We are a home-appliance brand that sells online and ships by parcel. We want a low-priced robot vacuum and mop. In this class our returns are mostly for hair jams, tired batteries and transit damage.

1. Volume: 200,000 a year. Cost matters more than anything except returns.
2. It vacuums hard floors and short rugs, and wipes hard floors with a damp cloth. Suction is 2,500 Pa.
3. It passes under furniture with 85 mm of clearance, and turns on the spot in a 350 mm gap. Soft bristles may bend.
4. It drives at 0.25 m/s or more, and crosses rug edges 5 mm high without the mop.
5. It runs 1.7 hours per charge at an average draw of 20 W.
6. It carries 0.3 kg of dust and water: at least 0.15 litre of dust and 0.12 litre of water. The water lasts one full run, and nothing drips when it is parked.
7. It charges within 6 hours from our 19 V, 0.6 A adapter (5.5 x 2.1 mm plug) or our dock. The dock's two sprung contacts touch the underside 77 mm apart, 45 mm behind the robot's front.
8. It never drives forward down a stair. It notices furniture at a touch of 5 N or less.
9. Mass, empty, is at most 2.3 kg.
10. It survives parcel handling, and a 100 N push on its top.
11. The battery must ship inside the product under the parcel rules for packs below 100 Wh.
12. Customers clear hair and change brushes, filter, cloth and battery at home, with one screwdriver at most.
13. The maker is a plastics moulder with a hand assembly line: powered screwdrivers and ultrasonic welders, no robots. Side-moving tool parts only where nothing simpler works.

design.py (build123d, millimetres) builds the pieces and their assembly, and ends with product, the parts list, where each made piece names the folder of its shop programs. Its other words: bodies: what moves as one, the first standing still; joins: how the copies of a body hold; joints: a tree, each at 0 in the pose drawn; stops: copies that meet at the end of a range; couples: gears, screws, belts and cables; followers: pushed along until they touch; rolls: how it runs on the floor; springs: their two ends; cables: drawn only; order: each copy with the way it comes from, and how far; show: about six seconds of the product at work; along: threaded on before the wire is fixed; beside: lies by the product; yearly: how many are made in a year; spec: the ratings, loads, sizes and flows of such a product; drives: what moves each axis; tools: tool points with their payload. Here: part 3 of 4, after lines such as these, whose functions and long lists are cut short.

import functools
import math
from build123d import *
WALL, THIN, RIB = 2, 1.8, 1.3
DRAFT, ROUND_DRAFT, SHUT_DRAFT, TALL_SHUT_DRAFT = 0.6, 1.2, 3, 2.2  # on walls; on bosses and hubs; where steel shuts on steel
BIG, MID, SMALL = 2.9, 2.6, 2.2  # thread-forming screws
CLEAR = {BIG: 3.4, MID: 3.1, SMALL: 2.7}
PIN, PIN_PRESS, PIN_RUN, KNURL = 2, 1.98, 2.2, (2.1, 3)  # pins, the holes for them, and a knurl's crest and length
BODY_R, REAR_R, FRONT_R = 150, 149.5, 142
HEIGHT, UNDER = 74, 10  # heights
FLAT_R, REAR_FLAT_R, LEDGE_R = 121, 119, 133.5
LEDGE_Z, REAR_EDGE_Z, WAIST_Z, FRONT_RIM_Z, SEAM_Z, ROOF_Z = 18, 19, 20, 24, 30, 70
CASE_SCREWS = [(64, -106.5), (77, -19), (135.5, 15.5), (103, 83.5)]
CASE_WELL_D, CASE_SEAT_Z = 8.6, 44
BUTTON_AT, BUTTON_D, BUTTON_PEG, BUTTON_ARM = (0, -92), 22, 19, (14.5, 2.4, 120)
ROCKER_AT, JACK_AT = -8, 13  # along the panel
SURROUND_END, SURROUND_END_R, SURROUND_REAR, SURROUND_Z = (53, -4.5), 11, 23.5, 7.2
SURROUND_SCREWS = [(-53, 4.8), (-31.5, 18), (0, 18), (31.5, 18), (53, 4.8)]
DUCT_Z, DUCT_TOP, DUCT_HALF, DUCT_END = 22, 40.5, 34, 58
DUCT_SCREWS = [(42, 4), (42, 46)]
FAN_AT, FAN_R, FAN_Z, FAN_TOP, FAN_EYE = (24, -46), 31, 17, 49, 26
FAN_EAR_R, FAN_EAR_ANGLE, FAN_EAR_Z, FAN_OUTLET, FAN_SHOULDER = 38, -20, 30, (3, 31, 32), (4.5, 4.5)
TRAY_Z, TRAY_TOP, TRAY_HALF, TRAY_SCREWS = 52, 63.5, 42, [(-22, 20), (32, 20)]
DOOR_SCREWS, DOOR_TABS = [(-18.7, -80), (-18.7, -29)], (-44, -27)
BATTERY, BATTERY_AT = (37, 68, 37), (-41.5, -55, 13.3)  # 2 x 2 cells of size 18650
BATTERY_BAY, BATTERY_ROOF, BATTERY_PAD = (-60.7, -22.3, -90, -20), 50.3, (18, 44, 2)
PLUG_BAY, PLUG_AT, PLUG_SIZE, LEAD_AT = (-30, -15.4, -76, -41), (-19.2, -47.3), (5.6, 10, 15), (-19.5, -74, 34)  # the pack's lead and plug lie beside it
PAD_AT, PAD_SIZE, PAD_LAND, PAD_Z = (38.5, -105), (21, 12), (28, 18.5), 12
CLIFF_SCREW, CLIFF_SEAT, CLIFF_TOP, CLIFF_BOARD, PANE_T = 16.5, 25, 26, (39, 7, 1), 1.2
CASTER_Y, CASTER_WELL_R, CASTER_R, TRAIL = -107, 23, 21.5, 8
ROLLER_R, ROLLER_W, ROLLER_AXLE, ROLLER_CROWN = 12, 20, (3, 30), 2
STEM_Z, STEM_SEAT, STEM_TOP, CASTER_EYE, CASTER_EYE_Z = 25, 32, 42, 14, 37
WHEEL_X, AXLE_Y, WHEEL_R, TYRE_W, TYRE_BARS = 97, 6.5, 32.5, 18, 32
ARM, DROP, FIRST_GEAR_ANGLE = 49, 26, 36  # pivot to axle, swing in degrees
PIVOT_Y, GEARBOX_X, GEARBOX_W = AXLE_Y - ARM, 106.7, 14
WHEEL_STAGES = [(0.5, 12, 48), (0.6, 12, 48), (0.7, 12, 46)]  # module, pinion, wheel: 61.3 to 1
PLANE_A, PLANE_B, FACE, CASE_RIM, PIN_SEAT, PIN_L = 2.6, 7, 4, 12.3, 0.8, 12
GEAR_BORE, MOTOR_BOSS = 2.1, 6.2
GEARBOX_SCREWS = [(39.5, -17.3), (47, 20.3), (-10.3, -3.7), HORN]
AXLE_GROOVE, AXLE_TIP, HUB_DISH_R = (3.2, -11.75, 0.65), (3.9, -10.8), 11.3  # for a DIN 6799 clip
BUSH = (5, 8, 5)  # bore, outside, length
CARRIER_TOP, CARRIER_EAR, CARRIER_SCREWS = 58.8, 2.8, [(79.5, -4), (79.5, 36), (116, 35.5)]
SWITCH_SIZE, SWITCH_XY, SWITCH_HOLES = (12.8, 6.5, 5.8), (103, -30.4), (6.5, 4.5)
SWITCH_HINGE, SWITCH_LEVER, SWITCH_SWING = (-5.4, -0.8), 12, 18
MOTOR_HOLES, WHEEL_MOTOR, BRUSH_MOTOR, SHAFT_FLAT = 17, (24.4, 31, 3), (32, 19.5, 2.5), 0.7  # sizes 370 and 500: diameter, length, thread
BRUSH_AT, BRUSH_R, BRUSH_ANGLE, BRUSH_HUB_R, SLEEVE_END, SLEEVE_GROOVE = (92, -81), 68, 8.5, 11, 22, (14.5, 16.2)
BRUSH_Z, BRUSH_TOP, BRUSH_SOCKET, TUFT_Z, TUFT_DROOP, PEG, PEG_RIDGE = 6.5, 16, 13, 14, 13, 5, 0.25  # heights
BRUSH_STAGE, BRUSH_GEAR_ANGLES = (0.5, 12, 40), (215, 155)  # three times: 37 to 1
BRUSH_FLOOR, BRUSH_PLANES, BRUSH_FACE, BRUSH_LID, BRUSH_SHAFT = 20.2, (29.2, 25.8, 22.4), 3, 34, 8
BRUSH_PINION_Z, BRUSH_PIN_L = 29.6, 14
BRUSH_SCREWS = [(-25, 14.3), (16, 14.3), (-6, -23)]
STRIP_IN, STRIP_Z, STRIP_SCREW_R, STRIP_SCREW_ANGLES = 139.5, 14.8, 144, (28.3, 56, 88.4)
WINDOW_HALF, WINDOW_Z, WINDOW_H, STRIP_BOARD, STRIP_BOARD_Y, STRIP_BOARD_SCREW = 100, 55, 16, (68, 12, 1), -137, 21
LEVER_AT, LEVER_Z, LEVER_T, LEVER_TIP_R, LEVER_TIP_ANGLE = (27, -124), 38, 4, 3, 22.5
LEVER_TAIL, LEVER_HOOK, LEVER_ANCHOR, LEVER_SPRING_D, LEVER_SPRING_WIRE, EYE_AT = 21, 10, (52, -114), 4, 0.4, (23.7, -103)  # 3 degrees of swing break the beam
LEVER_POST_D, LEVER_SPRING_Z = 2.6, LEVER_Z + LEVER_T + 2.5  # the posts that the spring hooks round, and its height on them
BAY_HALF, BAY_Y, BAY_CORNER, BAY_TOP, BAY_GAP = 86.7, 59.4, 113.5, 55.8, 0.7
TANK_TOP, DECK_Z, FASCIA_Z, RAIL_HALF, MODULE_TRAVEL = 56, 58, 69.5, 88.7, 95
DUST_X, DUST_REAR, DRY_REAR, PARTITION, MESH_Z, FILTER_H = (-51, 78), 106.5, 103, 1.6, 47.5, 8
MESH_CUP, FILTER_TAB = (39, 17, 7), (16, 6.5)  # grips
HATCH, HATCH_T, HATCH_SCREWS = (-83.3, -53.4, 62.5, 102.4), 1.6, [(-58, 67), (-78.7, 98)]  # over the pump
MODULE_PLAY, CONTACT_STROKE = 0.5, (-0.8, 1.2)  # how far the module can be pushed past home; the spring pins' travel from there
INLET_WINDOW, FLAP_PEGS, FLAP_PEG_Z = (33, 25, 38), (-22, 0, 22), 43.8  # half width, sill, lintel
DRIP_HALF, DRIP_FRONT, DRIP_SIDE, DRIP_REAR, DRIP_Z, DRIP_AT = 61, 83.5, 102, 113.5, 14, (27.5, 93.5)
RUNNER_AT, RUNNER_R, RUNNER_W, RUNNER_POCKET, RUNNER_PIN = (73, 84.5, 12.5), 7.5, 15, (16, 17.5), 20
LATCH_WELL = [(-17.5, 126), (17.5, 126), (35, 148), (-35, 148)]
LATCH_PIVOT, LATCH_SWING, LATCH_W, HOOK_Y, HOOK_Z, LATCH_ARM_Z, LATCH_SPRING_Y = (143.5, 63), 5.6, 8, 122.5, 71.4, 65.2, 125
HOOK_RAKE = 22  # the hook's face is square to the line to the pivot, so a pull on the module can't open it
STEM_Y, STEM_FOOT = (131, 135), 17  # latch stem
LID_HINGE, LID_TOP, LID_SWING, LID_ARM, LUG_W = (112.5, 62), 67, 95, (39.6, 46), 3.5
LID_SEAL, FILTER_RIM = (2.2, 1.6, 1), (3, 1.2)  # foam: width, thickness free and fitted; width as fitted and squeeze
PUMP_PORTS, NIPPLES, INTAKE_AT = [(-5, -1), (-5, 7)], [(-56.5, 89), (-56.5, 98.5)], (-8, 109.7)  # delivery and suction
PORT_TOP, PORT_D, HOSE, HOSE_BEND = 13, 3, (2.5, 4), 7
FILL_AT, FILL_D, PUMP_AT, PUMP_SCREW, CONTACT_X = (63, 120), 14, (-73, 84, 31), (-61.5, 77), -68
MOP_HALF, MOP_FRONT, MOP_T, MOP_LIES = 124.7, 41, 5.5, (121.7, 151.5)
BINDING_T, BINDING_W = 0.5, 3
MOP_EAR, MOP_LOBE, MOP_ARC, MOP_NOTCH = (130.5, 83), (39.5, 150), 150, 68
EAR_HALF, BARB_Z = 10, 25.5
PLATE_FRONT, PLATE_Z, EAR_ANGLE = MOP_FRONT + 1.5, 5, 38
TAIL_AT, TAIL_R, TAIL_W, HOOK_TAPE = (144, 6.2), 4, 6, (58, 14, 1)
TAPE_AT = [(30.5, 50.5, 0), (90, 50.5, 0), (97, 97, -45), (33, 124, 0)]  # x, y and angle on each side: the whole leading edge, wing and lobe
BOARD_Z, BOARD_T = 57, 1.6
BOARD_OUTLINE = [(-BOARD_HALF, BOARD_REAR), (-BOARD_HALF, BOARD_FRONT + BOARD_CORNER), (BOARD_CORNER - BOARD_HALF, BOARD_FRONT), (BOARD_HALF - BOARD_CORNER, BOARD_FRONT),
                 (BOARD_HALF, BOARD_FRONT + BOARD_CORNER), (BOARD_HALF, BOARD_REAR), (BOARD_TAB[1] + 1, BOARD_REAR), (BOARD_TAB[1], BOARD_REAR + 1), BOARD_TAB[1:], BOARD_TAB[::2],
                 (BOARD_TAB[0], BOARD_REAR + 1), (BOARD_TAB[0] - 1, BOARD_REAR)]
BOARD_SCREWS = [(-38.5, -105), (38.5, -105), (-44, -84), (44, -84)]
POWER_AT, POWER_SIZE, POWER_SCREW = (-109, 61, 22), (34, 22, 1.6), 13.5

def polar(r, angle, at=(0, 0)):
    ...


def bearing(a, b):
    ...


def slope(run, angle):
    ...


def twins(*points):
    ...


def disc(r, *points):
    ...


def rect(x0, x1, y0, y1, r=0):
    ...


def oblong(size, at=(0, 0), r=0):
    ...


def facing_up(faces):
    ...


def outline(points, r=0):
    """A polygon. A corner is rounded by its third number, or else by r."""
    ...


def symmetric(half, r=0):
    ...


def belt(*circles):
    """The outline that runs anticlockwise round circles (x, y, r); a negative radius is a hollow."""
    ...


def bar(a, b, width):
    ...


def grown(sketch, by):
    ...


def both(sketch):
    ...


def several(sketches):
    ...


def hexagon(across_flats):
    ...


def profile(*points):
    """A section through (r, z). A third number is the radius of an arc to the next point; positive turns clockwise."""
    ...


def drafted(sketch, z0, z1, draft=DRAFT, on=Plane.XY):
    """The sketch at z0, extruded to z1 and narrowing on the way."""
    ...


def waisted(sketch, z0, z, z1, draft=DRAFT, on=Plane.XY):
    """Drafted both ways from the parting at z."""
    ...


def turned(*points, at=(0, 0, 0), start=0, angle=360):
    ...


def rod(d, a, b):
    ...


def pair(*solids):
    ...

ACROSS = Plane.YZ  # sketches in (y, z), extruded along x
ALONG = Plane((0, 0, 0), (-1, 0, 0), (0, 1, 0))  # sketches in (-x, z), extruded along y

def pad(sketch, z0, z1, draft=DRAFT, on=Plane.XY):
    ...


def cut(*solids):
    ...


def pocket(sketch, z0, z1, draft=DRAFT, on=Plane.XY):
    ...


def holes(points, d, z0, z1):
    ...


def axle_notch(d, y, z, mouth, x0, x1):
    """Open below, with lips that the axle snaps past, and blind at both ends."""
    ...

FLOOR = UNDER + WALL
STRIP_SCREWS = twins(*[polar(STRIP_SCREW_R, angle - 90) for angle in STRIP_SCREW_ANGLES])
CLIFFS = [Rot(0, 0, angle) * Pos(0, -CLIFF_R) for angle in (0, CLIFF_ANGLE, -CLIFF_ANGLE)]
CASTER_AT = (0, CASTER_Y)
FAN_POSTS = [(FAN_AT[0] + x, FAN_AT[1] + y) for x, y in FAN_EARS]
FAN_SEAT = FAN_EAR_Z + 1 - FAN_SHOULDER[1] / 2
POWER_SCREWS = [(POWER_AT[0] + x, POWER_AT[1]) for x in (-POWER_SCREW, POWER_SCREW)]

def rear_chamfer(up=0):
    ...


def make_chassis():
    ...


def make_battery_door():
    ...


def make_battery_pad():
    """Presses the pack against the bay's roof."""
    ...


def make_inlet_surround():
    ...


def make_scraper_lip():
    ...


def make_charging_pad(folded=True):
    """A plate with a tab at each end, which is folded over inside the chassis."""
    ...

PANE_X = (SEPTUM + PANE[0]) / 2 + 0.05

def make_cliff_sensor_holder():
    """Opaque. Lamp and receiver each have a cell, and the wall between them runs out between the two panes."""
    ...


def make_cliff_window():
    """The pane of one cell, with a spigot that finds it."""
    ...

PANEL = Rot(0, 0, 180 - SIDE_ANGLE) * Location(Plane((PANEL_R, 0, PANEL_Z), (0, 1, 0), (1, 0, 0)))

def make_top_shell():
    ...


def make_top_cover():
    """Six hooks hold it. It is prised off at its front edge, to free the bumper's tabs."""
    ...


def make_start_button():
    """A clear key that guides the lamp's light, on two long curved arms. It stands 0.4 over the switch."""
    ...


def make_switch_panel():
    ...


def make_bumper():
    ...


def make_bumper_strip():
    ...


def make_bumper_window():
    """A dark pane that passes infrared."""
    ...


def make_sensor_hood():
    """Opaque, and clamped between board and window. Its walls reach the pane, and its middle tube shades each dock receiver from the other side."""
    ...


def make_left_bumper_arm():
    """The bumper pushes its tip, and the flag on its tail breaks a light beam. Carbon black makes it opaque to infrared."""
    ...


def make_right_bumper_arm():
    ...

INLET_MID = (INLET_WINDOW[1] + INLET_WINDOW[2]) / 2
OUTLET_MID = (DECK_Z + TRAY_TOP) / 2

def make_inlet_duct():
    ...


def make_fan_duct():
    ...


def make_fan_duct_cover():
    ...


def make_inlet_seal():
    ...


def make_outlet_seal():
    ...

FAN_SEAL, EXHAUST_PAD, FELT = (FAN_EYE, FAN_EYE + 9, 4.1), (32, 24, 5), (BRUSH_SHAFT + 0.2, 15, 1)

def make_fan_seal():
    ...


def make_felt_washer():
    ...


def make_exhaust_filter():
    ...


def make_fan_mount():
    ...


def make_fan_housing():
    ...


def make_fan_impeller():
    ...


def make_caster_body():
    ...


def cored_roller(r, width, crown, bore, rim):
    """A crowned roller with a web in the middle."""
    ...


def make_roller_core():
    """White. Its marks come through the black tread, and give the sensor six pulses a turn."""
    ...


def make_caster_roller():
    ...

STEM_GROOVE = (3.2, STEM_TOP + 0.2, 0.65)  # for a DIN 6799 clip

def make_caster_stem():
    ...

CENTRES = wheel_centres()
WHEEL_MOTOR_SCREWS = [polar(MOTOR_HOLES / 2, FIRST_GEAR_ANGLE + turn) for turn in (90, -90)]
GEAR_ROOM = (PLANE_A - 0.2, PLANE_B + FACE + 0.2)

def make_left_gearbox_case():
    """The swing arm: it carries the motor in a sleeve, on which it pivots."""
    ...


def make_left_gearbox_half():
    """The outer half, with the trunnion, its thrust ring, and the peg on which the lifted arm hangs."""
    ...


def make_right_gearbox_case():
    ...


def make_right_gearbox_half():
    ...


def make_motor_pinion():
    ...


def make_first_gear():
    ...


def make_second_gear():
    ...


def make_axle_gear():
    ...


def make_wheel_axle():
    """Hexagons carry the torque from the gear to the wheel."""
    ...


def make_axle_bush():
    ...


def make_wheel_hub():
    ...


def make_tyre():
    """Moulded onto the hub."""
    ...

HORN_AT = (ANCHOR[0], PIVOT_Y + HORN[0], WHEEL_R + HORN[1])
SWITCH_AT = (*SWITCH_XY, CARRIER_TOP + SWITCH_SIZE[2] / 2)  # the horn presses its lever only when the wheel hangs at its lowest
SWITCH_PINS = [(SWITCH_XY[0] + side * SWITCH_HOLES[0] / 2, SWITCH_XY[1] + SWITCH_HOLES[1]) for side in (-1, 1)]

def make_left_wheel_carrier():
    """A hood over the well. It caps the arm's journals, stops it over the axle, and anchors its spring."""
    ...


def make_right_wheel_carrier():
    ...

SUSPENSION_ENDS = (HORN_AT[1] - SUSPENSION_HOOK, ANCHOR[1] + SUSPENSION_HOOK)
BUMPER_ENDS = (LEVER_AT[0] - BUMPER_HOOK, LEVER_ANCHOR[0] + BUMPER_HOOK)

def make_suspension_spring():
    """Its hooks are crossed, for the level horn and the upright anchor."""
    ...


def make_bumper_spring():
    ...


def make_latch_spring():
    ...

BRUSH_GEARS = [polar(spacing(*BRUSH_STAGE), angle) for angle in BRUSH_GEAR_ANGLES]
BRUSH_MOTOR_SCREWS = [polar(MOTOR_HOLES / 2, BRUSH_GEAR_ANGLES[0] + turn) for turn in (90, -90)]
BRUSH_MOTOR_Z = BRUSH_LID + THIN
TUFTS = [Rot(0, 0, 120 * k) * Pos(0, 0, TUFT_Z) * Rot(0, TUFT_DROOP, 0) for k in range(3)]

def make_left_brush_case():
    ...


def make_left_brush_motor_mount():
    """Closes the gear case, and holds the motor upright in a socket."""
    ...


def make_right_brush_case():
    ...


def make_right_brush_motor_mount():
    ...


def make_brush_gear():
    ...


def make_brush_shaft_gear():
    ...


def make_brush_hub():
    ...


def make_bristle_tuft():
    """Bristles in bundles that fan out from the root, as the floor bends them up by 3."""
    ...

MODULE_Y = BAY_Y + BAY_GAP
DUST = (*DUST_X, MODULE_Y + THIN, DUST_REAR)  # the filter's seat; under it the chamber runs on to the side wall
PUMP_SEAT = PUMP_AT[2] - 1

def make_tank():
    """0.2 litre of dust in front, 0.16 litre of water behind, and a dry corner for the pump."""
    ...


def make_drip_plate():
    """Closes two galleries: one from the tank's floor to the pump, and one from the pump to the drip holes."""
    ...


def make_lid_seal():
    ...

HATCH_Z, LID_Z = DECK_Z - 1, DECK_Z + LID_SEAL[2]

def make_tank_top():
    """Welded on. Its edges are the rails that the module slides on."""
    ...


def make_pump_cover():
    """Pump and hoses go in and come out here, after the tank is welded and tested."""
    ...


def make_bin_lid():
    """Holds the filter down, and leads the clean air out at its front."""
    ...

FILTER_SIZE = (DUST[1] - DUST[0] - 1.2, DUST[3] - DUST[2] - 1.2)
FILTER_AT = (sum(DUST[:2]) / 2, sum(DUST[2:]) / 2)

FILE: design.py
def finger_well(by=0):
    return oblong((MESH_CUP[0] + 2 * by, MESH_CUP[1] + 2 * by), r=4 + by)


def make_mesh_frame():
    """Two fingers pinch the bar in its well to lift it out."""
    long, wide = FILTER_SIZE
    cell, deep = ((long - 10) / 3, (wide - 10) / 3), MESH_CUP[2]
    with BuildPart() as frame:
        pad(oblong(FILTER_SIZE, r=1), 0, WALL, 0)
        pocket(several(oblong(cell, (i * (cell[0] + 2), j * (cell[1] + 2)), 1) for i in (-1, 0, 1) for j in (-1, 0, 1) if i or j) - finger_well(1.5), 0, WALL, 0)
        pad(finger_well(), 0, -deep, 1)
        pocket(finger_well(-1.5) - oblong((1.5, wide)), WALL, 1.5 - deep, 1)
    return frame.part


def make_filter_mesh():
    with BuildPart() as mesh:
        pad(oblong(FILTER_SIZE, r=1) - finger_well(-1.5), 0, 0.5, 0)
    return mesh.part


PLEATS = (DUST[1] - DUST[0] - 2 * FILTER_RIM[0], DUST[3] - DUST[2] - 2 * FILTER_RIM[0])


def make_pleated_filter():
    """A pull tab at each end of its frame stands above the deck."""
    (long, wide), count = PLEATS, 38
    folds = [((k / count - 0.5) * (long - 1), 0.3 + (FILTER_H - 1.6) * (k % 2)) for k in range(count + 1)]
    with BuildPart() as pleats:
        pad(oblong(PLEATS) - oblong((long - 2, wide - 2)), 0, FILTER_H, 0)
        pad(outline([*folds, *[(x, z + 1) for x, z in reversed(folds)]]), 0.5 - wide / 2, wide / 2 - 0.5, 0, ALONG)
        pad(both(oblong((1, FILTER_TAB[0]), ((long - 1) / 2, 0))), FILTER_H, FILTER_H + FILTER_TAB[1], 0)
    return pleats.part


def make_filter_rim():
    """Foam that the dust chamber squeezes, so that no air goes round the pleats."""
    with BuildPart() as rim:
        pad(grown(oblong(PLEATS), sum(FILTER_RIM)) - oblong(PLEATS), 0, FILTER_H, 0)
    return rim.part


FLAP_Y = MODULE_Y + THIN + 0.3


def make_inlet_flap():
    """Suction bends it open at about 60 Pa."""
    half, sill, _ = INLET_WINDOW
    with BuildPart() as flap:
        pad(rect(-half - 1.5, half + 1.5, sill - 1.5, FLAP_PEG_Z + 2.5, 1.5), 0, 0.6, 0)
        pad(rect(-half - 1.5, half + 1.5, FLAP_PEG_Z - 2, FLAP_PEG_Z + 2.5, 1.5), 0, 1.4, 0)
        add([turned((0, 0), (0, -3.2), (1, -3.2), (1.7, -2.2), (1.45, -2), (1.45, 0), at=(x, FLAP_PEG_Z, 0)) for x in FLAP_PEGS])  # barbed pegs
    return flap.part


def make_tank_plug():
    r = FILL_D / 2 + 0.3
    with BuildPart() as plug:
        add(turned((r - 2, -6.2), (r - 0.8, -6.2), (r + 0.2, -5), (r, -4.5), (r, 0), (0, 0), (0, -0.2), (r - 2, -0.2)))
        pad(belt((0, 0, r + 2.5), (13, -5, 4)), 0, THIN, 0)
        holes([(0, 0)], 1.3, -1, THIN)  # vent
    return plug.part


def make_latch_rocker():
    """Pulling the slide back rocks the hook down, out of the top shell."""
    y, z = LATCH_PIVOT
    front, back = STEM_Y
    top = LATCH_ARM_Z + 3.4
    face = [(HOOK_Y + slope(high - ROOF_Z, HOOK_RAKE), high) for high in (top, HOOK_Z)]
    side = outline([(front, STEM_FOOT), (back, STEM_FOOT), (back, STEM_FOOT + 8), (y + 0.5, z - 6, 3), (y + 3.2, z - 1, 3), (y + 3.2, top, 3), *face,
                    (HOOK_Y - 0.6, HOOK_Z), (HOOK_Y - 3.5, top + 0.6), (HOOK_Y - 3.5, LATCH_ARM_Z), (front, LATCH_ARM_Z, 2)])
    web = outline([(front + 1.4, STEM_FOOT + 16), (y - 1.6, z - 6), (y - 3.5, z - 2.5), (y - 3.5, top - 1.8), (front + 1.4, top - 1.8)], 0.4)
    with BuildPart() as rocker:
        add(waisted(side, -LATCH_W / 2, 0, LATCH_W / 2))
        for way in (1, -1):
            pocket(web, way * LATCH_W / 2, way, 0)
        holes([LATCH_PIVOT], PIN_RUN, -LATCH_W, LATCH_W)
        add(rod(2.8, (LATCH_SPRING_Y, LATCH_ARM_Z + 0.3, 0), (LATCH_SPRING_Y, LATCH_ARM_Z - 2, 0)))
    return rocker.part


def slide_prism():
    return drafted(grown(outline(LATCH_WELL), -0.9) & disc(REAR_R - 6.8), UNDER - 1, WAIST_Z + 2, 1)


def make_latch_slide():
    front, back = STEM_Y
    with BuildPart() as slide:
        add(slide_prism() & rear_chamfer(1.4))
        pad(rect(-LATCH_W / 2 - 1.6, LATCH_W / 2 + 1.6, front - 1.6, back + 1.6, 1), UNDER, STEM_FOOT + 6)
        add(slide_prism() & drafted(rect(-10, 10, back + 1, 160) - disc(REAR_R - 8.6), UNDER, STEM_FOOT + 4))  # meets the well's wall at the end of the stroke
        cut(rear_chamfer(-0.8))
        rise = lambda r: UNDER - 0.8 + (r - REAR_FLAT_R) * (REAR_EDGE_Z - UNDER) / (REAR_R - REAR_FLAT_R)
        add([turned((r - 1.6, rise(r)), (r, rise(r) - 0.9), (r + 0.7, rise(r) - 0.8), (r + 0.9, rise(r) + 0.6), start=90 - half, angle=2 * half) for r, half in ((130.5, 7), (135, 8.2), (139.5, 9.3))])
        pocket(rect(-LATCH_W / 2 - 0.03, LATCH_W / 2 + 0.03, front - 0.03, back + 0.03), STEM_FOOT - 0.2, STEM_FOOT + 7, -DRAFT)
    return slide.part


def make_module_roller():
    return cored_roller(RUNNER_R, RUNNER_W, 0.5, PIN_RUN, 1.4)


# Mop
def mop_outline(inset):
    front, waist, ear, lobe = (MOP_HALF, MOP_FRONT), (MOP_HALF, MOP_FRONT + 23), MOP_EAR, MOP_LOBE
    other = lambda p: (-p[0], p[1])
    shape = profile(other(front), front, waist, (*ear, -MOP_ARC), (*lobe, MOP_NOTCH), (*other(lobe), -MOP_ARC), other(ear), other(waist)).face()
    for corner, r in ((front, 6), (waist, 40), (ear, 5), (lobe, 10)):
        shape = shape.fillet_2d(r, [shape.vertices().sort_by_distance(p)[0] for p in twins(corner)])
    return grown(facing_up([shape]), -inset)


def make_mop_pad():
    with BuildPart() as cloth:
        pad(mop_outline(BINDING_T), BINDING_T, MOP_T, 0)
    return cloth.part


def make_binding_tape():
    """Folded round the pad's edge and stitched through."""
    with BuildPart() as tape:
        pad(mop_outline(0) - mop_outline(BINDING_W), 0, MOP_T + BINDING_T, 0)
        fillet([edge for face in tape.faces().filter_by(Axis.Z) if face.inner_wires() for edge in face.outer_wire().edges()], 0.45)
        pocket(mop_outline(BINDING_T), BINDING_T, MOP_T, 0)
    return tape.part


def make_hook_tape():
    with BuildPart() as tape:
        pad(oblong(HOOK_TAPE[:2], r=2), 0, HOOK_TAPE[2], 0)
    return tape.part


def ear_windows():
    return pair(drafted(Rot(0, 0, EAR_ANGLE) * rect(REAR_R - 3.5, REAR_R + 1.8, -5.1, 5.1), PLATE_Z - 1, BARB_Z + 1.1, TALL_SHUT_DRAFT))


def make_mop_carrier():
    """Two pegs enter the rear screw wells, and two ears snap over the chassis's rim."""
    top, y = PLATE_Z + THIN, TAIL_AT[0]
    plan = disc(REAR_R) & rect(-MOP_HALF + 2, MOP_HALF - 2, PLATE_FRONT, 170, 5)
    ear = lambda r0, r1, half: both(Rot(0, 0, EAR_ANGLE) * rect(r0, r1, -half, half))
    with BuildPart() as carrier:
        pad(plan + ear(REAR_R - 6, REAR_R + 3.2, EAR_HALF), PLATE_Z, top, 0)
        pad(grown(plan, -5) - grown(plan, -5 - RIB) - oblong((24, 30), (0, y)), top, UNDER - 0.2, 0)
        pad(ear(REAR_R + 0.5, REAR_R + 3.2, EAR_HALF), top, SEAM_Z - 0.3, 0.55)
        pad(disc(CASE_WELL_D / 2 - 0.3, *twins(CASE_SCREWS[3])), top, WAIST_Z)
        pad(oblong((16, 10.4), (0, y), 2), top, TAIL_AT[1] + 2.8, 0)
        pad(oblong((16, 10.4), (0, y), 2), PLATE_Z, TAIL_AT[1] - 2.6, 0)
        pocket(disc(CASE_WELL_D / 2 - 1.9, *twins(CASE_SCREWS[3])), PLATE_Z, WAIST_Z - 1.6)
        pocket(oblong((TAIL_W + 1.2, 2 * TAIL_R + 0.6), (0, y)), 0, UNDER)
        pocket(both(oblong(RUNNER_POCKET, RUNNER_AT[:2], 2)), PLATE_Z, top, 0)
        holes(twins(DRIP_AT), 8, PLATE_Z, top)
        cut(*ear_windows(), axle_notch(PIN, *TAIL_AT, TAIL_AT[1] - 3, -6.2, 6.2))
        barb = outline([(REAR_R, BARB_Z + 0.2), (REAR_R + 1.4, BARB_Z + 0.2), (REAR_R + 1.4, SEAM_Z - 0.3), (REAR_R + 0.7, SEAM_Z - 0.3), (REAR_R - 0.9, BARB_Z + 1.7), (REAR_R - 0.9, BARB_Z + 1.1)])
        add(pair(drafted(barb, -4, 4, 0, Plane.XZ).rotate(Axis.Z, EAR_ANGLE)))  # ramps both ways: it pulls off with about 10 N
    return carrier.part


def make_tail_roller():
    return cored_roller(TAIL_R, TAIL_W, 0.6, PIN_RUN, 0)


# Boards
def board(shape, thickness, screws):
    with BuildPart() as part:
        pad(shape, 0, thickness, 0)
        holes(screws, CLEAR[SMALL], 0, thickness)
    return part.part

def make_main_board():
    return board(outline(BOARD_OUTLINE), BOARD_T, BOARD_SCREWS)


def make_power_board():
    return board(oblong(POWER_SIZE[:2]), POWER_SIZE[2], twins((POWER_SCREW, 0)))


def make_floor_sensor_board():
    return board(oblong(CLIFF_BOARD[:2]), CLIFF_BOARD[2], twins((CLIFF_SCREW, 0)))


def make_bumper_sensor_board():
    return board(oblong(STRIP_BOARD[:2]), STRIP_BOARD[2], twins((STRIP_BOARD_SCREW, 0)))


# Bought parts
def pan_screw(d, length, head, high, point):
    with BuildPart() as screw:
        add(turned((0, -length), (d / 2 - point[0], -length), (d / 2, point[1] - length), (d / 2, 0), (head / 2, 0), (head / 2, high * 0.55, -high * 0.8), (head * 0.32, high), (0, high)))
        pocket(oblong((head * 0.52, d / 5)) + oblong((d / 5, head * 0.52)), high, high * 0.45, 0)
    return screw.part


def make_tapping_screw(d, length):
    return pan_screw(d, length, 1.9 * d, 0.83 * d, (0.4 * d, 0.8 * d))


def make_wheel_motor_screw():
    return pan_screw(3, 5, 5.6, 2.4, (0.3, 0.3))


def make_brush_motor_screw():
    return pan_screw(2.5, 5, 5, 2.1, (0.3, 0.3))


def make_fan_screw():
    """Its shoulder seats on the post, and so sets the squeeze of the rubber mounts."""
    d, high = FAN_SHOULDER
    with BuildPart() as screw:
        add(Pos(0, 0, 0.8) * make_tapping_screw(BIG, high + 8.8))
        add(turned((0, -high), (d / 2, -high), (d / 2, 0), (4.5, 0), (4.5, 0.8), (0, 0.8)))
    return screw.part


def make_pin(d, length):
    with BuildPart() as pin:
        pad(disc(d / 2), 0, length, 0)
        chamfer(pin.edges().filter_by(GeomType.CIRCLE), d / 10)
    return pin.part


def make_knurled_pin(length):
    """A straight knurl on the end that goes in last bites into the plastic."""
    crest, band = KNURL
    with BuildPart() as pin:
        add(make_pin(PIN, length))
        pad(outline([polar((PIN - 0.1, crest)[k % 2] / 2, 15 * k) for k in range(24)]), length - band, length - 0.3, 0)
    return pin.part


def make_clip():
    with BuildPart() as clip:
        pad(disc(3.5) - disc(1.6) - outline([(0, 0), (-2.2, 4), (2.2, 4)]), 0, 0.6, 0)
    return clip.part


def make_motor_can(d, length, thread, tail):
    """The face is at z = 0. tail: the encoder's board."""
    with BuildPart() as can:
        pad(disc(d / 2), -length, 0, 0)
        fillet(can.edges().filter_by(GeomType.CIRCLE), 0.8)
        pad(disc(MOTOR_BOSS / 2), 0, 1.5, 0)
        pad(disc(d / 2 - 0.5) if tail else disc(4), -length, -length - 1.6, 0)
        pad(oblong((3, 9), (-9.5, 0)) if tail else both(oblong((0.6, 2), (11, 0))), -length, -length - (6 if tail else 3), 0)
        holes([(0, 0)], 2.1, -length - 2, 2)
        holes([(0, MOTOR_HOLES / 2), (0, -MOTOR_HOLES / 2)], thread, 0, -4)
    return can.part


def make_motor_rotor(length, shaft, magnet):
    with BuildPart() as rotor:
        pad(disc(1), -length - (5 if magnet else 1.5), shaft, 0)
        pocket(rect(SHAFT_FLAT, 2, -1, 1), shaft - FACE - 0.2, shaft, 0)
        if magnet:
            pad(disc(6.5), -length - 5, -length - 2.2, 0)
    return rotor.part


def make_battery():
    with BuildPart() as pack:
        pad(oblong(BATTERY[::2], (0, BATTERY[2] / 2), 9), -BATTERY[1] / 2, BATTERY[1] / 2, 0, ALONG)
        fillet(pack.edges().group_by(Axis.Y)[0] + pack.edges().group_by(Axis.Y)[-1], 1.5)
        x, y, z = Vector(LEAD_AT) - Vector(BATTERY_AT)
        pad(rect(BATTERY[0] / 2 - 1, x + 2.5, y - 1.2, y + 1.2), z, z + 6, 0)  # the lead leaves here
    return pack.part


def make_battery_connector():
    """A panel socket with springy wings, and the pack's plug in it."""
    wide, long, high = PLUG_SIZE
    with BuildPart() as connector:
        pad(oblong((wide, long)), 1.2 - high, 0, 0)
        pad(oblong((wide + 2, long + 2)), 0, 1.2, 0)
        pad(symmetric([(long / 2 - 0.1, -7), (long / 2 + 0.5, -THIN - 0.1), (long / 2 - 0.1, -THIN - 0.1)]), -1.5, 1.5, 0, ACROSS)
        pocket(both(rect(long / 2 - 1.6, long / 2 - 0.7, -8, 0)), -wide, wide, 0, ACROSS)
    return connector.part


def make_switch_body():
    long, deep, high = SWITCH_SIZE
    with BuildPart() as body:
        pad(rect(-long / 2, long / 2, 0, deep) + disc(0.95, SWITCH_HINGE), -high / 2, high / 2, 0)
        pad(several(oblong((0.9, 3.4), (x, deep + 1.5)) for x in (-5, 0, 5)), -0.2, 0.2, 0)
        pocket(rect(-long, long, -3, 0), -1.6, 1.6, 0)
        holes(twins((SWITCH_HOLES[0] / 2, SWITCH_HOLES[1])), 2.35, -high, high)
        holes([SWITCH_HINGE], 0.9, -high, high)
    return body.part


def make_switch_lever():
    with BuildPart() as lever:
        pad(Pos(*SWITCH_HINGE) * Rot(0, 0, -SWITCH_SWING) * rect(0, SWITCH_LEVER, -0.15, 0.15), -1.5, 1.5, 0)
        pad(disc(0.4, SWITCH_HINGE), -2.8, 2.8, 0)
    return lever.part


def make_light_barrier():
    with BuildPart() as fork:
        pad(oblong((5, 13)), 0, -10.5, 0)
        pocket(oblong((6, 5)), -2.5, -11, 0)
    return fork.part


def make_rocker_switch():
    with BuildPart() as switch:
        pad(oblong((19, 12.7)), -11, 0, 0)
        pad(oblong((21, 15)), 0, 2, 0)
        pad(outline([(-8.3, 2), (8.3, 2), (8.3, 3), (0, 3.3), (-8.3, 5.1)]), -5, 5, 0, ALONG)
        pad(both(oblong((0.8, 4.8), (3.5, 0))), -17.1, -11, 0)
    return switch.part


def make_jack():
    with BuildPart() as jack:
        add(turned((0, -13), (3.25, -13), (3.25, -8), (4, -8), (4, 0), (5, 0), (5, 2), (2.85, 2), (2.85, -7), (1, -7), (1, 1), (0, 1)))
    return jack.part


def make_jack_nut():
    with BuildPart() as nut:
        pad(hexagon(10) - disc(4), 0, 2, 0)
    return nut.part


def make_pump():
    x, y = PUMP_SCREW[0] - PUMP_AT[0], PUMP_SCREW[1] - PUMP_AT[1]
    with BuildPart() as pump:
        pad(oblong((16, 16), r=2), -4, 10, 0, ALONG)
        pad(disc(7.7), -19, -4, 0, ALONG)
        pad(bar((4, y + 6), (x, y), 5.6), -1, 0.6, 0)
        pad(disc(PORT_D / 2, *PUMP_PORTS), 8, PORT_TOP, 0)
        holes([(x, y)], CLEAR[SMALL], -1, 1)
        holes(PUMP_PORTS, 1.4, 6, PORT_TOP)
    return pump.part


def hose(port, x, y, z):
    """From a port of the pump up to the tank's top, across, and down to its end."""
    start, top = Vector(PUMP_AT) + Vector(*port, PORT_TOP - 4.5), TANK_TOP - 0.3 - HOSE[1] / 2
    with BuildPart() as tube:
        with BuildLine():
            FilletPolyline(start, (start.X, start.Y, top), (x, y, top), (x, y, z), radius=HOSE_BEND)
        with BuildSketch(Plane(start)):
            Circle(HOSE[1] / 2)
            Circle(HOSE[0] / 2, mode=Mode.SUBTRACT)
        sweep()
    return tube.part


def make_delivery_hose():
    return hose(PUMP_PORTS[0], *NIPPLES[0], DRIP_Z + 3.5)


def make_suction_hose():
    return hose(PUMP_PORTS[1], *NIPPLES[1], DRIP_Z + 3.5)


def contact_block():
    """Its face is at y = 0."""
    pad(rect(-7, 7, -3, 0), 0, 6, 0)
    pad(rect(-8.5, 8.5, -4.5, -2.7), 0, 6, 0)


def contact_pins(d, y0, y1):
    return pair(rod(d, (3.5, y0, 3), (3.5, y1, 3)))


def make_pump_contact():
    with BuildPart() as block:
        contact_block()
        add(contact_pins(3.5, -1, 0.2))
    return block.part


def make_spring_contact():
    with BuildPart() as block:
        contact_block()
        pocket(rect(-4.6, 4.6, -2.4 + CONTACT_STROKE[0], -1.8 + CONTACT_STROKE[1]), 1.9, 4.1, 0)
        cut(*contact_pins(1.7, -1, 0))
    return block.part


def make_contact_pins():
    """The latched module presses them in by 1.2, and by 1.05 when the latch's play is taken up."""
    with BuildPart() as pins:
        pad(rect(-4.5, 4.5, -2.4, -1.8), 2, 4, 0)
        add(contact_pins(1.6, -2, BAY_GAP + 0.2))
    return pins.part


# Places
def sides(*places):
    """Each place on the left, then its mirror image on the right."""
    other = lambda v: (-v.X, v.Y, v.Z)
    return [*places, *[Location(Plane(other(p.origin), other(p.x_dir), other(p.z_dir))) for p in map(Plane, places)]]


def meshed(at, count, turn, other_at, other_count):
    """The angle of a gear whose teeth lie in the gaps of one that stands at turn."""
    line = bearing(at, other_at)
    return line + 180 + 180 / other_count + (line - turn) * count / other_count


def train(centres, stages, turn):
    """The angles of a gear train from the motor to the output, which stands at turn."""
    turns = [turn]
    for k in reversed(range(len(stages))):
        turns.insert(0, meshed(centres[k + 1], stages[k][2], turns[0], centres[k], stages[k][1]))
    return turns


def spot(at, z, turn=0):
    return Pos(*at, z) * Rot(0, 0, turn)


def toward(at, way):
    return Location(Plane(origin=at, z_dir=way))


OVER = Rot(180, 0, 0)
ARM_FRAME = Location(Plane((GEARBOX_X, PIVOT_Y, WHEEL_R), (0, 1, 0), (1, 0, 0)))
BRUSH_FRAME = Pos(*BRUSH_AT)
BRUSH_CENTRES = [(0, 0), *BRUSH_GEARS, (0, 0)]
WHEEL_TURNS, BRUSH_TURNS = train(CENTRES, WHEEL_STAGES, 0), train(BRUSH_CENTRES, [BRUSH_STAGE] * 3, BRUSH_ANGLE)
PLATE_LIES = Pos(*MOP_LIES, MOP_T + HOOK_TAPE[2] - PLATE_Z)  # clipped on, it presses the pile 1.5 into the floor
CONTACT_AT = (CONTACT_X, BAY_Y - 0.4, BAY_TOP - 6)
SWITCHES = [Pos(SWITCH_AT), Pos(-SWITCH_AT[0], *SWITCH_AT[1:]) * Rot(0, 180, 0)]
FLOOR_SENSORS = [*[place * Pos(0, 0, CLIFF_TOP) for place in CLIFFS], Pos(0, CASTER_Y + CASTER_EYE, CASTER_EYE_Z)]


def on_arms(*places):
    return sides(*[ARM_FRAME * place for place in places])


def on_brushes(*places):
    return sides(*[BRUSH_FRAME * place for place in places])


def facing_rear(x, y, z):
    return Location(Plane((x, y, z), (-1, 0, 0), (0, 1, 0)))


TUFT_PLACES = on_brushes(*[Rot(0, 0, BRUSH_ANGLE) * place for place in TUFTS])


if __name__ == "__main__":
    def copies(piece, places):
        return [place * piece for place in places]

    long_screw, screw, small_screw = make_tapping_screw(BIG, 9.5), make_tapping_screw(MID, 8), make_tapping_screw(SMALL, 6.5)
    hub_place = spot(CENTRES[3], WHEEL_X - GEARBOX_X)
    roller_place = Pos(0, CASTER_Y + TRAIL, ROLLER_R) * Location(ACROSS)
    assembly = Compound(children=[
        Pos() * make_chassis(),  # Chassis-1
        Pos() * make_top_shell(),  # Top shell-1
        Pos() * make_top_cover(),  # Top cover-1
        Pos(*BUTTON_AT) * make_start_button(),  # Start button-1
        Pos() * make_battery_door(),  # Battery door-1
        Pos(*BATTERY_AT) * make_battery(),  # Battery-1
        Pos(*BATTERY_AT[:2], FLOOR) * make_battery_pad(),  # Battery pad-1
        Pos(*PLUG_AT, BATTERY_ROOF + THIN) * make_battery_connector(),  # Battery connector-1
        Pos() * make_inlet_surround(),  # Inlet surround-1
        Pos() * make_scraper_lip(),  # Scraper lip-1
        *copies(make_charging_pad(), sides(spot(PAD_AT, PAD_Z))),  # Charging pad
        *copies(make_cliff_sensor_holder(), CLIFFS),  # Cliff sensor holder
        *copies(make_cliff_window(), [place * Pos(x, 0, LEDGE_Z) for place in CLIFFS for x in (-PANE_X, PANE_X)]),  # Cliff window
        *copies(make_floor_sensor_board(), FLOOR_SENSORS),  # Floor sensor board
        Pos(0, 0, BOARD_Z) * make_main_board(),  # Main board-1
        *copies(make_light_barrier(), sides(spot(EYE_AT, BOARD_Z))),  # Bumper light barrier
        Pos(POWER_AT) * make_power_board(),  # Power board-1
        PANEL * make_switch_panel(),  # Switch panel-1
        PANEL * Pos(ROCKER_AT, 0, THIN) * make_rocker_switch(),  # Main switch-1
        PANEL * Pos(JACK_AT, 0, THIN) * make_jack(),  # Charging jack-1
        PANEL * Pos(JACK_AT, 0, -2) * make_jack_nut(),  # Jack nut-1
        Pos(CONTACT_AT) * make_spring_contact(),  # Spring contact-1
        Pos(CONTACT_AT) * make_contact_pins(),  # Contact pins-1
        Pos() * make_inlet_duct(),  # Inlet duct-1
        Pos() * make_fan_duct(),  # Fan duct-1
        Pos() * make_fan_duct_cover(),  # Fan duct cover-1
        facing_rear(0, DUCT_END, INLET_MID) * make_inlet_seal(),  # Inlet seal-1
        facing_rear(0, DUCT_END, OUTLET_MID) * make_outlet_seal(),  # Outlet seal-1
        Pos(*FAN_AT) * make_fan_housing(),  # Fan-1
        Pos(*FAN_AT) * make_fan_impeller(),  # Fan impeller-1
        spot(FAN_AT, TRAY_Z - FAN_SEAL[2]) * make_fan_seal(),  # Fan seal-1
        *copies(make_fan_mount(), [*[spot(at, FAN_EAR_Z) for at in FAN_POSTS], *[spot(at, FAN_EAR_Z + 2) * OVER for at in FAN_POSTS]]),  # Fan mount
        facing_rear(FAN_AT[0] + sum(FAN_OUTLET[:2]) / 2, FAN_AT[1] + FAN_OUTLET[2], FAN_Z + 20) * make_exhaust_filter(),  # Exhaust filter-1
        Pos() * make_bumper(),  # Bumper-1
        Pos() * make_bumper_strip(),  # Bumper strip-1
        Pos() * make_bumper_window(),  # Bumper window-1
        Pos(0, STRIP_BOARD_Y + STRIP_BOARD[2], WINDOW_Z) * Rot(90, 0, 0) * make_bumper_sensor_board(),  # Bumper sensor board-1
        Pos(0, STRIP_BOARD_Y, WINDOW_Z) * Rot(90, 0, 0) * make_sensor_hood(),  # Sensor hood-1
        Pos(*LEVER_AT) * make_left_bumper_arm(),  # Left bumper arm-1
        Pos(-LEVER_AT[0], LEVER_AT[1]) * make_right_bumper_arm(),  # Right bumper arm-1
        *copies(make_bumper_spring(), sides(toward((BUMPER_ENDS[0], LEVER_ANCHOR[1], LEVER_SPRING_Z), (1, 0, 0)) * Rot(0, 0, 90))),  # Bumper spring
        Pos(*CASTER_AT) * make_caster_body(),  # Caster body-1
        Pos(*CASTER_AT) * make_caster_stem(),  # Caster stem-1
        spot(CASTER_AT, STEM_GROOVE[1] + 0.02) * make_clip(),  # Caster clip-1
        roller_place * make_caster_roller(),  # Caster roller-1
        roller_place * make_roller_core(),  # Roller core-1
        toward((-ROLLER_AXLE[1] / 2, CASTER_Y + TRAIL, ROLLER_R), (1, 0, 0)) * make_pin(*ROLLER_AXLE),  # Caster axle-1
        Pos() * make_left_wheel_carrier(),  # Left wheel carrier-1
        Pos() * make_right_wheel_carrier(),  # Right wheel carrier-1
        on_arms(Pos())[0] * make_left_gearbox_case(),  # Left gearbox case-1
        on_arms(Pos())[1] * make_right_gearbox_case(),  # Right gearbox case-1
        on_arms(Pos())[0] * make_left_gearbox_half(),  # Left gearbox half-1
        on_arms(Pos())[1] * make_right_gearbox_half(),  # Right gearbox half-1
        *copies(make_motor_can(*WHEEL_MOTOR, True), on_arms(Rot(0, 0, FIRST_GEAR_ANGLE))),  # Wheel motor
        *copies(make_motor_rotor(WHEEL_MOTOR[1], PLANE_A + FACE, True), on_arms(Rot(0, 0, WHEEL_TURNS[0]))),  # Wheel motor rotor
        *copies(make_motor_pinion(), on_arms(spot(CENTRES[0], PLANE_A, WHEEL_TURNS[0])) + on_brushes(spot((0, 0), BRUSH_PINION_Z, BRUSH_TURNS[0]))),  # Motor pinion
        *copies(make_first_gear(), on_arms(spot(CENTRES[1], PLANE_A, WHEEL_TURNS[1]))),  # First gear
        *copies(make_second_gear(), on_arms(spot(CENTRES[2], PLANE_B + FACE, WHEEL_TURNS[2]) * OVER)),  # Second gear
        *copies(make_axle_gear(), on_arms(spot(CENTRES[3], PLANE_A))),  # Axle gear
        *copies(make_wheel_axle(), on_arms(spot(CENTRES[3], 0))),  # Wheel axle
        *copies(make_axle_bush(), on_arms(spot(CENTRES[3], GEAR_ROOM[0] - BUSH[2]), spot(CENTRES[3], GEAR_ROOM[1]))),  # Axle bush
        *copies(make_pin(PIN, PIN_L), on_arms(*[spot(at, PIN_SEAT) for at in CENTRES[1:3]])),  # Gear pin
        *copies(make_wheel_hub(), on_arms(hub_place)),  # Wheel hub
        *copies(make_tyre(), on_arms(hub_place)),  # Tyre
        *copies(make_clip(), on_arms(spot(CENTRES[3], AXLE_GROOVE[1] + 0.02))),  # Wheel clip
        *copies(make_suspension_spring(), sides(toward((HORN_AT[0], SUSPENSION_ENDS[0], HORN_AT[2]), (0, 1, 0)))),  # Suspension spring
        *copies(make_switch_body(), SWITCHES),  # Wheel drop switch
        *copies(make_switch_lever(), SWITCHES),  # Switch lever
        on_brushes(Pos())[0] * make_left_brush_case(),  # Left brush case-1
        on_brushes(Pos())[1] * make_right_brush_case(),  # Right brush case-1
        on_brushes(Pos())[0] * make_left_brush_motor_mount(),  # Left brush motor mount-1
        on_brushes(Pos())[1] * make_right_brush_motor_mount(),  # Right brush motor mount-1
        *copies(make_motor_can(*BRUSH_MOTOR, False), on_brushes(spot((0, 0), BRUSH_MOTOR_Z, BRUSH_GEAR_ANGLES[0]) * OVER)),  # Brush motor
        *copies(make_motor_rotor(BRUSH_MOTOR[1], BRUSH_MOTOR_Z - BRUSH_PINION_Z, False), on_brushes(spot((0, 0), BRUSH_MOTOR_Z, BRUSH_TURNS[0]) * OVER)),  # Brush motor rotor
        *copies(make_brush_gear(), on_brushes(*[spot(BRUSH_GEARS[k], BRUSH_PLANES[k] + BRUSH_FACE, BRUSH_TURNS[k + 1]) * OVER for k in (0, 1)])),  # Brush gear
        *copies(make_pin(PIN, BRUSH_PIN_L), on_brushes(*[spot(at, BRUSH_FLOOR) for at in BRUSH_GEARS])),  # Brush gear pin
        *copies(make_brush_shaft_gear(), on_brushes(Rot(0, 0, BRUSH_ANGLE))),  # Brush shaft gear
        *copies(make_felt_washer(), on_brushes(Pos(0, 0, BRUSH_SOCKET))),  # Felt washer
        *copies(make_brush_hub(), on_brushes(Rot(0, 0, BRUSH_ANGLE))),  # Brush hub
        *copies(make_bristle_tuft(), TUFT_PLACES),  # Bristle tuft
        Pos() * make_tank(),  # Tank-1
        Pos() * make_tank_top(),  # Tank top-1
        Pos() * make_pump_cover(),  # Pump cover-1
        Pos() * make_drip_plate(),  # Drip plate-1
        Pos() * make_bin_lid(),  # Bin lid-1
        spot(FILTER_AT, MESH_Z) * make_mesh_frame(),  # Mesh frame-1
        spot(FILTER_AT, MESH_Z + WALL) * make_filter_mesh(),  # Filter mesh-1
        spot(FILTER_AT, MESH_Z + 2.5) * make_pleated_filter(),  # Pleated filter-1
        spot(FILTER_AT, MESH_Z + 2.5) * make_filter_rim(),  # Filter rim-1
        Pos(0, 0, DECK_Z) * make_lid_seal(),  # Lid seal-1
        facing_rear(0, FLAP_Y, 0) * make_inlet_flap(),  # Inlet flap-1
        spot(FILL_AT, DECK_Z) * make_tank_plug(),  # Tank plug-1
        Pos(PUMP_AT) * make_pump(),  # Water pump-1
        Pos() * make_suction_hose(),  # Suction hose-1
        Pos() * make_delivery_hose(),  # Delivery hose-1
        Pos(CONTACT_X, MODULE_Y, TANK_TOP - 6) * Rot(0, 0, 180) * make_pump_contact(),  # Pump contact-1
        Location(ACROSS) * make_latch_rocker(),  # Latch rocker-1
        Pos() * make_latch_slide(),  # Latch slide-1
        Pos(0, LATCH_SPRING_Y, DECK_Z) * make_latch_spring(),  # Latch spring-1
        *copies(make_module_roller(), sides(toward(RUNNER_AT, (1, 0, 0)))),  # Module roller
        *copies(make_pin(PIN, RUNNER_PIN), sides(toward((RUNNER_AT[0] - RUNNER_PIN / 2, *RUNNER_AT[1:]), (1, 0, 0)))),  # Roller pin
        *copies(make_knurled_pin(14), sides(toward((LID_ARM[1] + 0.3 + LUG_W - 14, *LID_HINGE), (1, 0, 0)))),  # Lid pin
        toward((LATCH_W / 2 + 0.25 + LUG_W - 14, *LATCH_PIVOT), (1, 0, 0)) * make_knurled_pin(14),  # Pivot pin-1
        PLATE_LIES * toward((-6, *TAIL_AT), (1, 0, 0)) * make_pin(PIN, 12),  # Tail pin-1
        Pos(*MOP_LIES) * make_mop_pad(),  # Mop pad-1
        Pos(*MOP_LIES) * make_binding_tape(),  # Binding tape-1
        PLATE_LIES * make_mop_carrier(),  # Mop carrier-1
        PLATE_LIES * toward((0, *TAIL_AT), (1, 0, 0)) * make_tail_roller(),  # Tail roller-1
        *copies(make_hook_tape(), [PLATE_LIES * spot((side * x, y), PLATE_Z - HOOK_TAPE[2], side * turn) for x, y, turn in TAPE_AT for side in (1, -1)]),  # Hook tape
        *copies(long_screw, [spot(at, CASE_SEAT_Z) * OVER for at in twins(*CASE_SCREWS)]),  # Case screw
        *copies(long_screw, [spot(at, UNDER + 0.8) * OVER for at in DOOR_SCREWS]),  # Door screw
        *copies(long_screw, sides(*[spot(at, WHEEL_R + CARRIER_EAR) for at in CARRIER_SCREWS])),  # Carrier screw
        *copies(long_screw, on_brushes(*[spot(at, BRUSH_MOTOR_Z) for at in BRUSH_SCREWS])),  # Brush drive screw
        *copies(make_fan_screw(), [spot(at, FAN_SEAT + FAN_SHOULDER[1]) for at in FAN_POSTS]),  # Fan screw
        *copies(screw, [spot(at, SURROUND_Z + 1.2) * OVER for at in SURROUND_SCREWS]),  # Surround screw
        *copies(screw, [*[spot(at, DUCT_Z + WALL) for at in twins(*DUCT_SCREWS)], *[spot(at, TRAY_Z + THIN) for at in TRAY_SCREWS]]),  # Duct screw
        *copies(small_screw, [spot(at, STRIP_Z + 1.6) * OVER for at in STRIP_SCREWS]),  # Strip screw
        *copies(small_screw, on_arms(*[spot(at, GEARBOX_W) for at in GEARBOX_SCREWS])),  # Gearbox screw
        *copies(small_screw, [place * Pos(x, 0, CLIFF_BOARD[2]) for place in FLOOR_SENSORS for x in (-CLIFF_SCREW, CLIFF_SCREW)]),  # Sensor screw
        *copies(small_screw, [facing_rear(x, STRIP_BOARD_Y + STRIP_BOARD[2], WINDOW_Z) for x in (-STRIP_BOARD_SCREW, STRIP_BOARD_SCREW)]),  # Sensor screw
        *copies(small_screw, [*[spot(at, BOARD_Z + BOARD_T) for at in BOARD_SCREWS], *[spot(at, POWER_AT[2] + POWER_SIZE[2]) for at in POWER_SCREWS]]),  # Board screw
        *copies(small_screw, [spot(PUMP_SCREW, PUMP_SEAT + 1.6), *[spot(at, HATCH_Z + HATCH_T) for at in HATCH_SCREWS]]),  # Pump screw
        *copies(make_tapping_screw(SMALL, 13), sides(spot(SWITCH_PINS[0], CARRIER_TOP + SWITCH_SIZE[2]))),  # Switch screw
        *copies(make_wheel_motor_screw(), on_arms(*[spot(at, 1.5) for at in WHEEL_MOTOR_SCREWS])),  # Wheel motor screw
        *copies(make_brush_motor_screw(), on_brushes(*[spot(at, BRUSH_LID) * OVER for at in BRUSH_MOTOR_SCREWS])),  # Brush motor screw
    ])


# The product
GREY, BLACK, WHITE, SMOKE = "#484848 plastic", "black plastic", "white plastic", "#505054 plastic"
UP, DOWN, FRONT, REAR, LEFT, RIGHT = [0, 0, 1], [0, 0, -1], [0, -1, 0], [0, 1, 0], [1, 0, 0], [-1, 0, 0]
HANDS = [("left", "Left", 1, 1), ("right", "Right", 2, -1)]  # name, title, number of the copy, sign of x
MADE = {
    ("ABS", GREY): ["Chassis", "Battery door", "Inlet surround", "Bumper", "Bumper strip"],
    ("ABS", "#2b2b2d plastic"): ["Top shell", "Switch panel", "Mop carrier"],
    ("ABS", BLACK): ["Top cover", "Inlet duct", "Fan duct", "Fan duct cover", "Caster roller", "Mesh frame", "Latch rocker", "Cliff sensor holder", "Sensor hood",
                     *[f"{hand} {part}" for hand in ("Left", "Right") for part in ("wheel carrier", "brush motor mount")]],
    ("ABS", WHITE): ["Roller core"],
    ("ABS", SMOKE): ["Tank", "Tank top", "Bin lid", "Pump cover"],  # tinted clear grade
    ("ABS", "#38383b plastic"): ["Drip plate"],
    ("ABS", "#2f4260 plastic"): ["Latch slide"],
    ("PC", "clear"): ["Start button"],
    ("PC", "#545456 plastic"): ["Cliff window"],
    ("PC", "#1a1214 plastic"): ["Bumper window"],
    ("acetal (POM)", BLACK): ["Caster body", "Wheel hub", "Tail roller", *[f"{hand} {part}" for hand in ("Left", "Right") for part in ("brush case", "gearbox case", "gearbox half", "bumper arm")]],
    ("acetal (POM)", "#404042 plastic"): ["Module roller"],
    ("acetal (POM)", WHITE): ["First gear", "Axle gear", "Brush gear"],
    ("PA6", "#e6dfc8 plastic"): ["Motor pinion", "Second gear", "Brush shaft gear"],
    ("PA6", "#a6a6a6 plastic"): ["Brush hub"],
    ("TPE", "black rubber"): ["Tyre", "Scraper lip"],
    ("silicone", "grey rubber"): ["Fan mount", "Inlet flap", "Tank plug"],
    ("foam", "black foam"): ["Inlet seal", "Outlet seal", "Fan seal", "Exhaust filter", "Battery pad", "Lid seal"],
    ("felt", "grey felt"): ["Felt washer"],
    ("fabric", "#979da2 fabric"): ["Mop pad"],
    ("fabric", "white fabric"): ["Filter mesh"],
    ("fabric", "black fabric"): ["Hook tape"],
    ("brass C260", "nickel"): ["Charging pad"],
    ("cold-heading steel C10C", "zinc steel"): ["Wheel axle", "Caster stem"],
    ("sintered bronze", "bronze"): ["Axle bush"],
    ("spring steel", "steel"): ["Suspension spring"],
    ("stainless steel 304", "stainless steel"): ["Bumper spring", "Latch spring"],
    ("FR4", "green"): ["Main board", "Power board", "Floor sensor board", "Bumper sensor board"],
}
STANDARD = {
    "TAPPING 2.9x9.5": ["Case screw", "Door screw", "Carrier screw", "Brush drive screw"], "TAPPING 2.6x8": ["Surround screw", "Duct screw"],
    "TAPPING 2.2x6.5": ["Strip screw", "Gearbox screw", "Sensor screw", "Board screw", "Pump screw"], "TAPPING 2.2x13": ["Switch screw"],
    "ISO7045 M3x5": ["Wheel motor screw"], "ISO7045 M2.5x5": ["Brush motor screw"],  # both with a nylon locking patch
    "ISO2338 2x14": ["Brush gear pin"], "ISO2338 2x20": ["Roller pin"], "ISO2338 2x12": ["Gear pin", "Tail pin"], "ISO2338 3x30": ["Caster axle"], "DIN6799 3.2": ["Caster clip", "Wheel clip"],
    "SWITCH rocker": ["Main switch"], "JACK 5.5x2.1": ["Charging jack"],
}
WHEEL_THREADS, BRUSH_THREADS = ([{"male": False, "d": motor[2], "pitch": pitch, "from": [0, y, 0], "to": [0, y, -4]} for y in (MOTOR_HOLES / 2, -MOTOR_HOLES / 2)]
                                for motor, pitch in ((WHEEL_MOTOR, 0.5), (BRUSH_MOTOR, 0.45)))
WHEEL_MOTOR_NAME = "brushed DC motor 370, 12 V 5400 rpm 0.003 N m, with flatted shaft, Hall encoder and suppression capacitors"

BRUSH_MOTOR_NAME = "brushed DC motor 500, 12 V 5600 rpm 0.0015 N m, with flatted shaft and suppression capacitors"
FAN_NAME = "brushless suction fan motor 14.4 V 30 W 2500 Pa 22000 rpm, with driver, Hall speed sensor and ball bearings"
FILTER_NAME, KNURLED_NAME = "pleated paper air filter with foam rim and pull tabs, 131 x 47 x 8", "knurled pin 2 x 14"
SWITCH_NAME = "subminiature microswitch with hinge lever, 12.8 x 6.5 x 5.8, 30 V 0.1 A"
CONTACT_NAME = "2-pin spring contact connector 1 A, 2 mm stroke, plug side"


def unit(name, material, finish, grams, **more):
    return {"bought": name, "material": material, "finish": finish, "grams": grams, **more}


BOUGHT = {
    "Battery": unit("Li-ion battery pack 4S 18650, 14.4 V 3.0 Ah, with protection board, thermistor and plug", "steel", "blue plastic", 200),
    "Battery connector": unit("3-pin snap-in panel connector, Micro-Fit type, 3 mm pitch, 7 A", "nylon", WHITE, 1),
    "Wheel motor": unit(WHEEL_MOTOR_NAME, "steel", "zinc steel", 53, threads=WHEEL_THREADS),
    "Wheel motor rotor": unit(WHEEL_MOTOR_NAME, "steel", "blackened steel", 2.5),
    "Brush motor": unit(BRUSH_MOTOR_NAME, "steel", "#e0b420 plastic", 45, threads=BRUSH_THREADS),
    "Brush motor rotor": unit(BRUSH_MOTOR_NAME, "steel", "steel", 0.6),
    "Fan": unit(FAN_NAME, "PBT", BLACK, 105),
    "Fan impeller": unit(FAN_NAME, "PBT", "grey plastic", 35),
    "Water pump": unit("micro diaphragm water pump 3 V 0.5 W, with anti-drip valve", "PP", WHITE, 14),
    "Suction hose": unit("silicone hose 2.5 x 4, 70 long", "silicone", "white rubber", 0.6, flexible=True),
    "Delivery hose": unit("silicone hose 2.5 x 4, 70 long", "silicone", "white rubber", 0.6, flexible=True),
    "Wheel drop switch": unit(SWITCH_NAME, "PBT", BLACK, 0.6),
    "Switch lever": unit(SWITCH_NAME, "steel", "stainless steel", 0.1),
    "Bumper light barrier": unit("slotted photo-interrupter, 5 mm gap", "PC", BLACK, 0.6),
    "Spring contact": unit(CONTACT_NAME, "PBT", BLACK, 0.7),
    "Contact pins": unit(CONTACT_NAME, "brass", "gold", 0.2),
    "Pump contact": unit("2-pin spring contact connector 1 A, socket side", "PBT", BLACK, 0.8),
    "Pleated filter": unit(FILTER_NAME, "paper", "white paper", 10),
    "Filter rim": unit(FILTER_NAME, "foam", "black foam", 1),
    "Lid pin": unit(KNURLED_NAME, "stainless steel 304", "stainless steel", 0.35),
    "Pivot pin": unit(KNURLED_NAME, "stainless steel 304", "stainless steel", 0.35),
    "Fan screw": unit("shoulder tapping screw 2.9 x 8, shoulder 4.5 x 4.5, washer head 9", "steel", "zinc steel", 1.5,
                      threads=[{"male": True, "d": BIG, "pitch": -1.1, "from": [0, 0, -FAN_SHOULDER[1]], "to": [0, 0, -FAN_SHOULDER[1] - 8]}]),
    "Bristle tuft": unit("tuft of nylon bristles 0.15 x 56", "nylon", "#626668 plastic", 0.4, flexible=True),
    "Binding tape": unit("polyester binding tape 12 wide, 650 long", "fabric", "#aab2b5 fabric", 2, flexible=True),
    "Jack nut": unit("panel nut M8x1 of the jack", "brass", "nickel", 0.6, threads=[{"male": False, "d": 8, "pitch": 1, "from": [0, 0, 0], "to": [0, 0, 2]}]),
}
pieces = {name: {"folder": name.lower().replace(" ", "_"), "material": material, "finish": finish} for (material, finish), names in MADE.items() for name in names}
pieces |= {name: {"bought": size} for size, names in STANDARD.items() for name in names} | BOUGHT
for name, finish in (("Door screw", "nickel"), ("Surround screw", "nickel"), ("Case screw", "blackened steel")):
    pieces[name]["finish"] = finish
for name in ("Roller pin", "Tail pin", "Caster axle"):  # they run on wet floors
    pieces[name] |= {"material": "stainless steel 304", "finish": "stainless steel"}
pieces["Charging pad"]["set"] = True
pieces["Start button"]["flexible"] = True  # only its arms bend, by 0.7 when it is pressed


def named(name, first, last=None):
    return [f"{name}-{k}" for k in range(first, (last or first) + 1)]


def share(name, count, n, skip=0):
    """The copies that side n has, count of them."""
    return named(name, skip + count * (n - 1) + 1, skip + count * n)


def put(copies, way=None, travel=None, **more):
    return {"put": [copies] if isinstance(copies, str) else copies, **({"from": way, "travel": travel} if way else {}), **more}


def group(name, *steps):
    return {"group": name, "steps": list(steps)}


def hinge(name, on, moves, at, axis, **more):
    return {"name": name, "type": "hinge", "on": on, "moves": moves, "at": list(at), "axis": axis, **more}


def slide(name, on, moves, at, axis, travel, **more):
    return {"name": name, "type": "slide", "on": on, "moves": moves, "at": list(at), "axis": axis, "range": [0, travel], **more}


def stop(joint, at, *between):
    return {"joint": joint, "at": at, "between": list(between)}


TAPES = named("Hook tape", 1, 2 * len(TAPE_AT))
bodies = {"frame": ["Chassis-1"]}
joins, joints, stops, couples, followers, springs, drives, wheel_steps, brush_steps = ([] for _ in range(9))
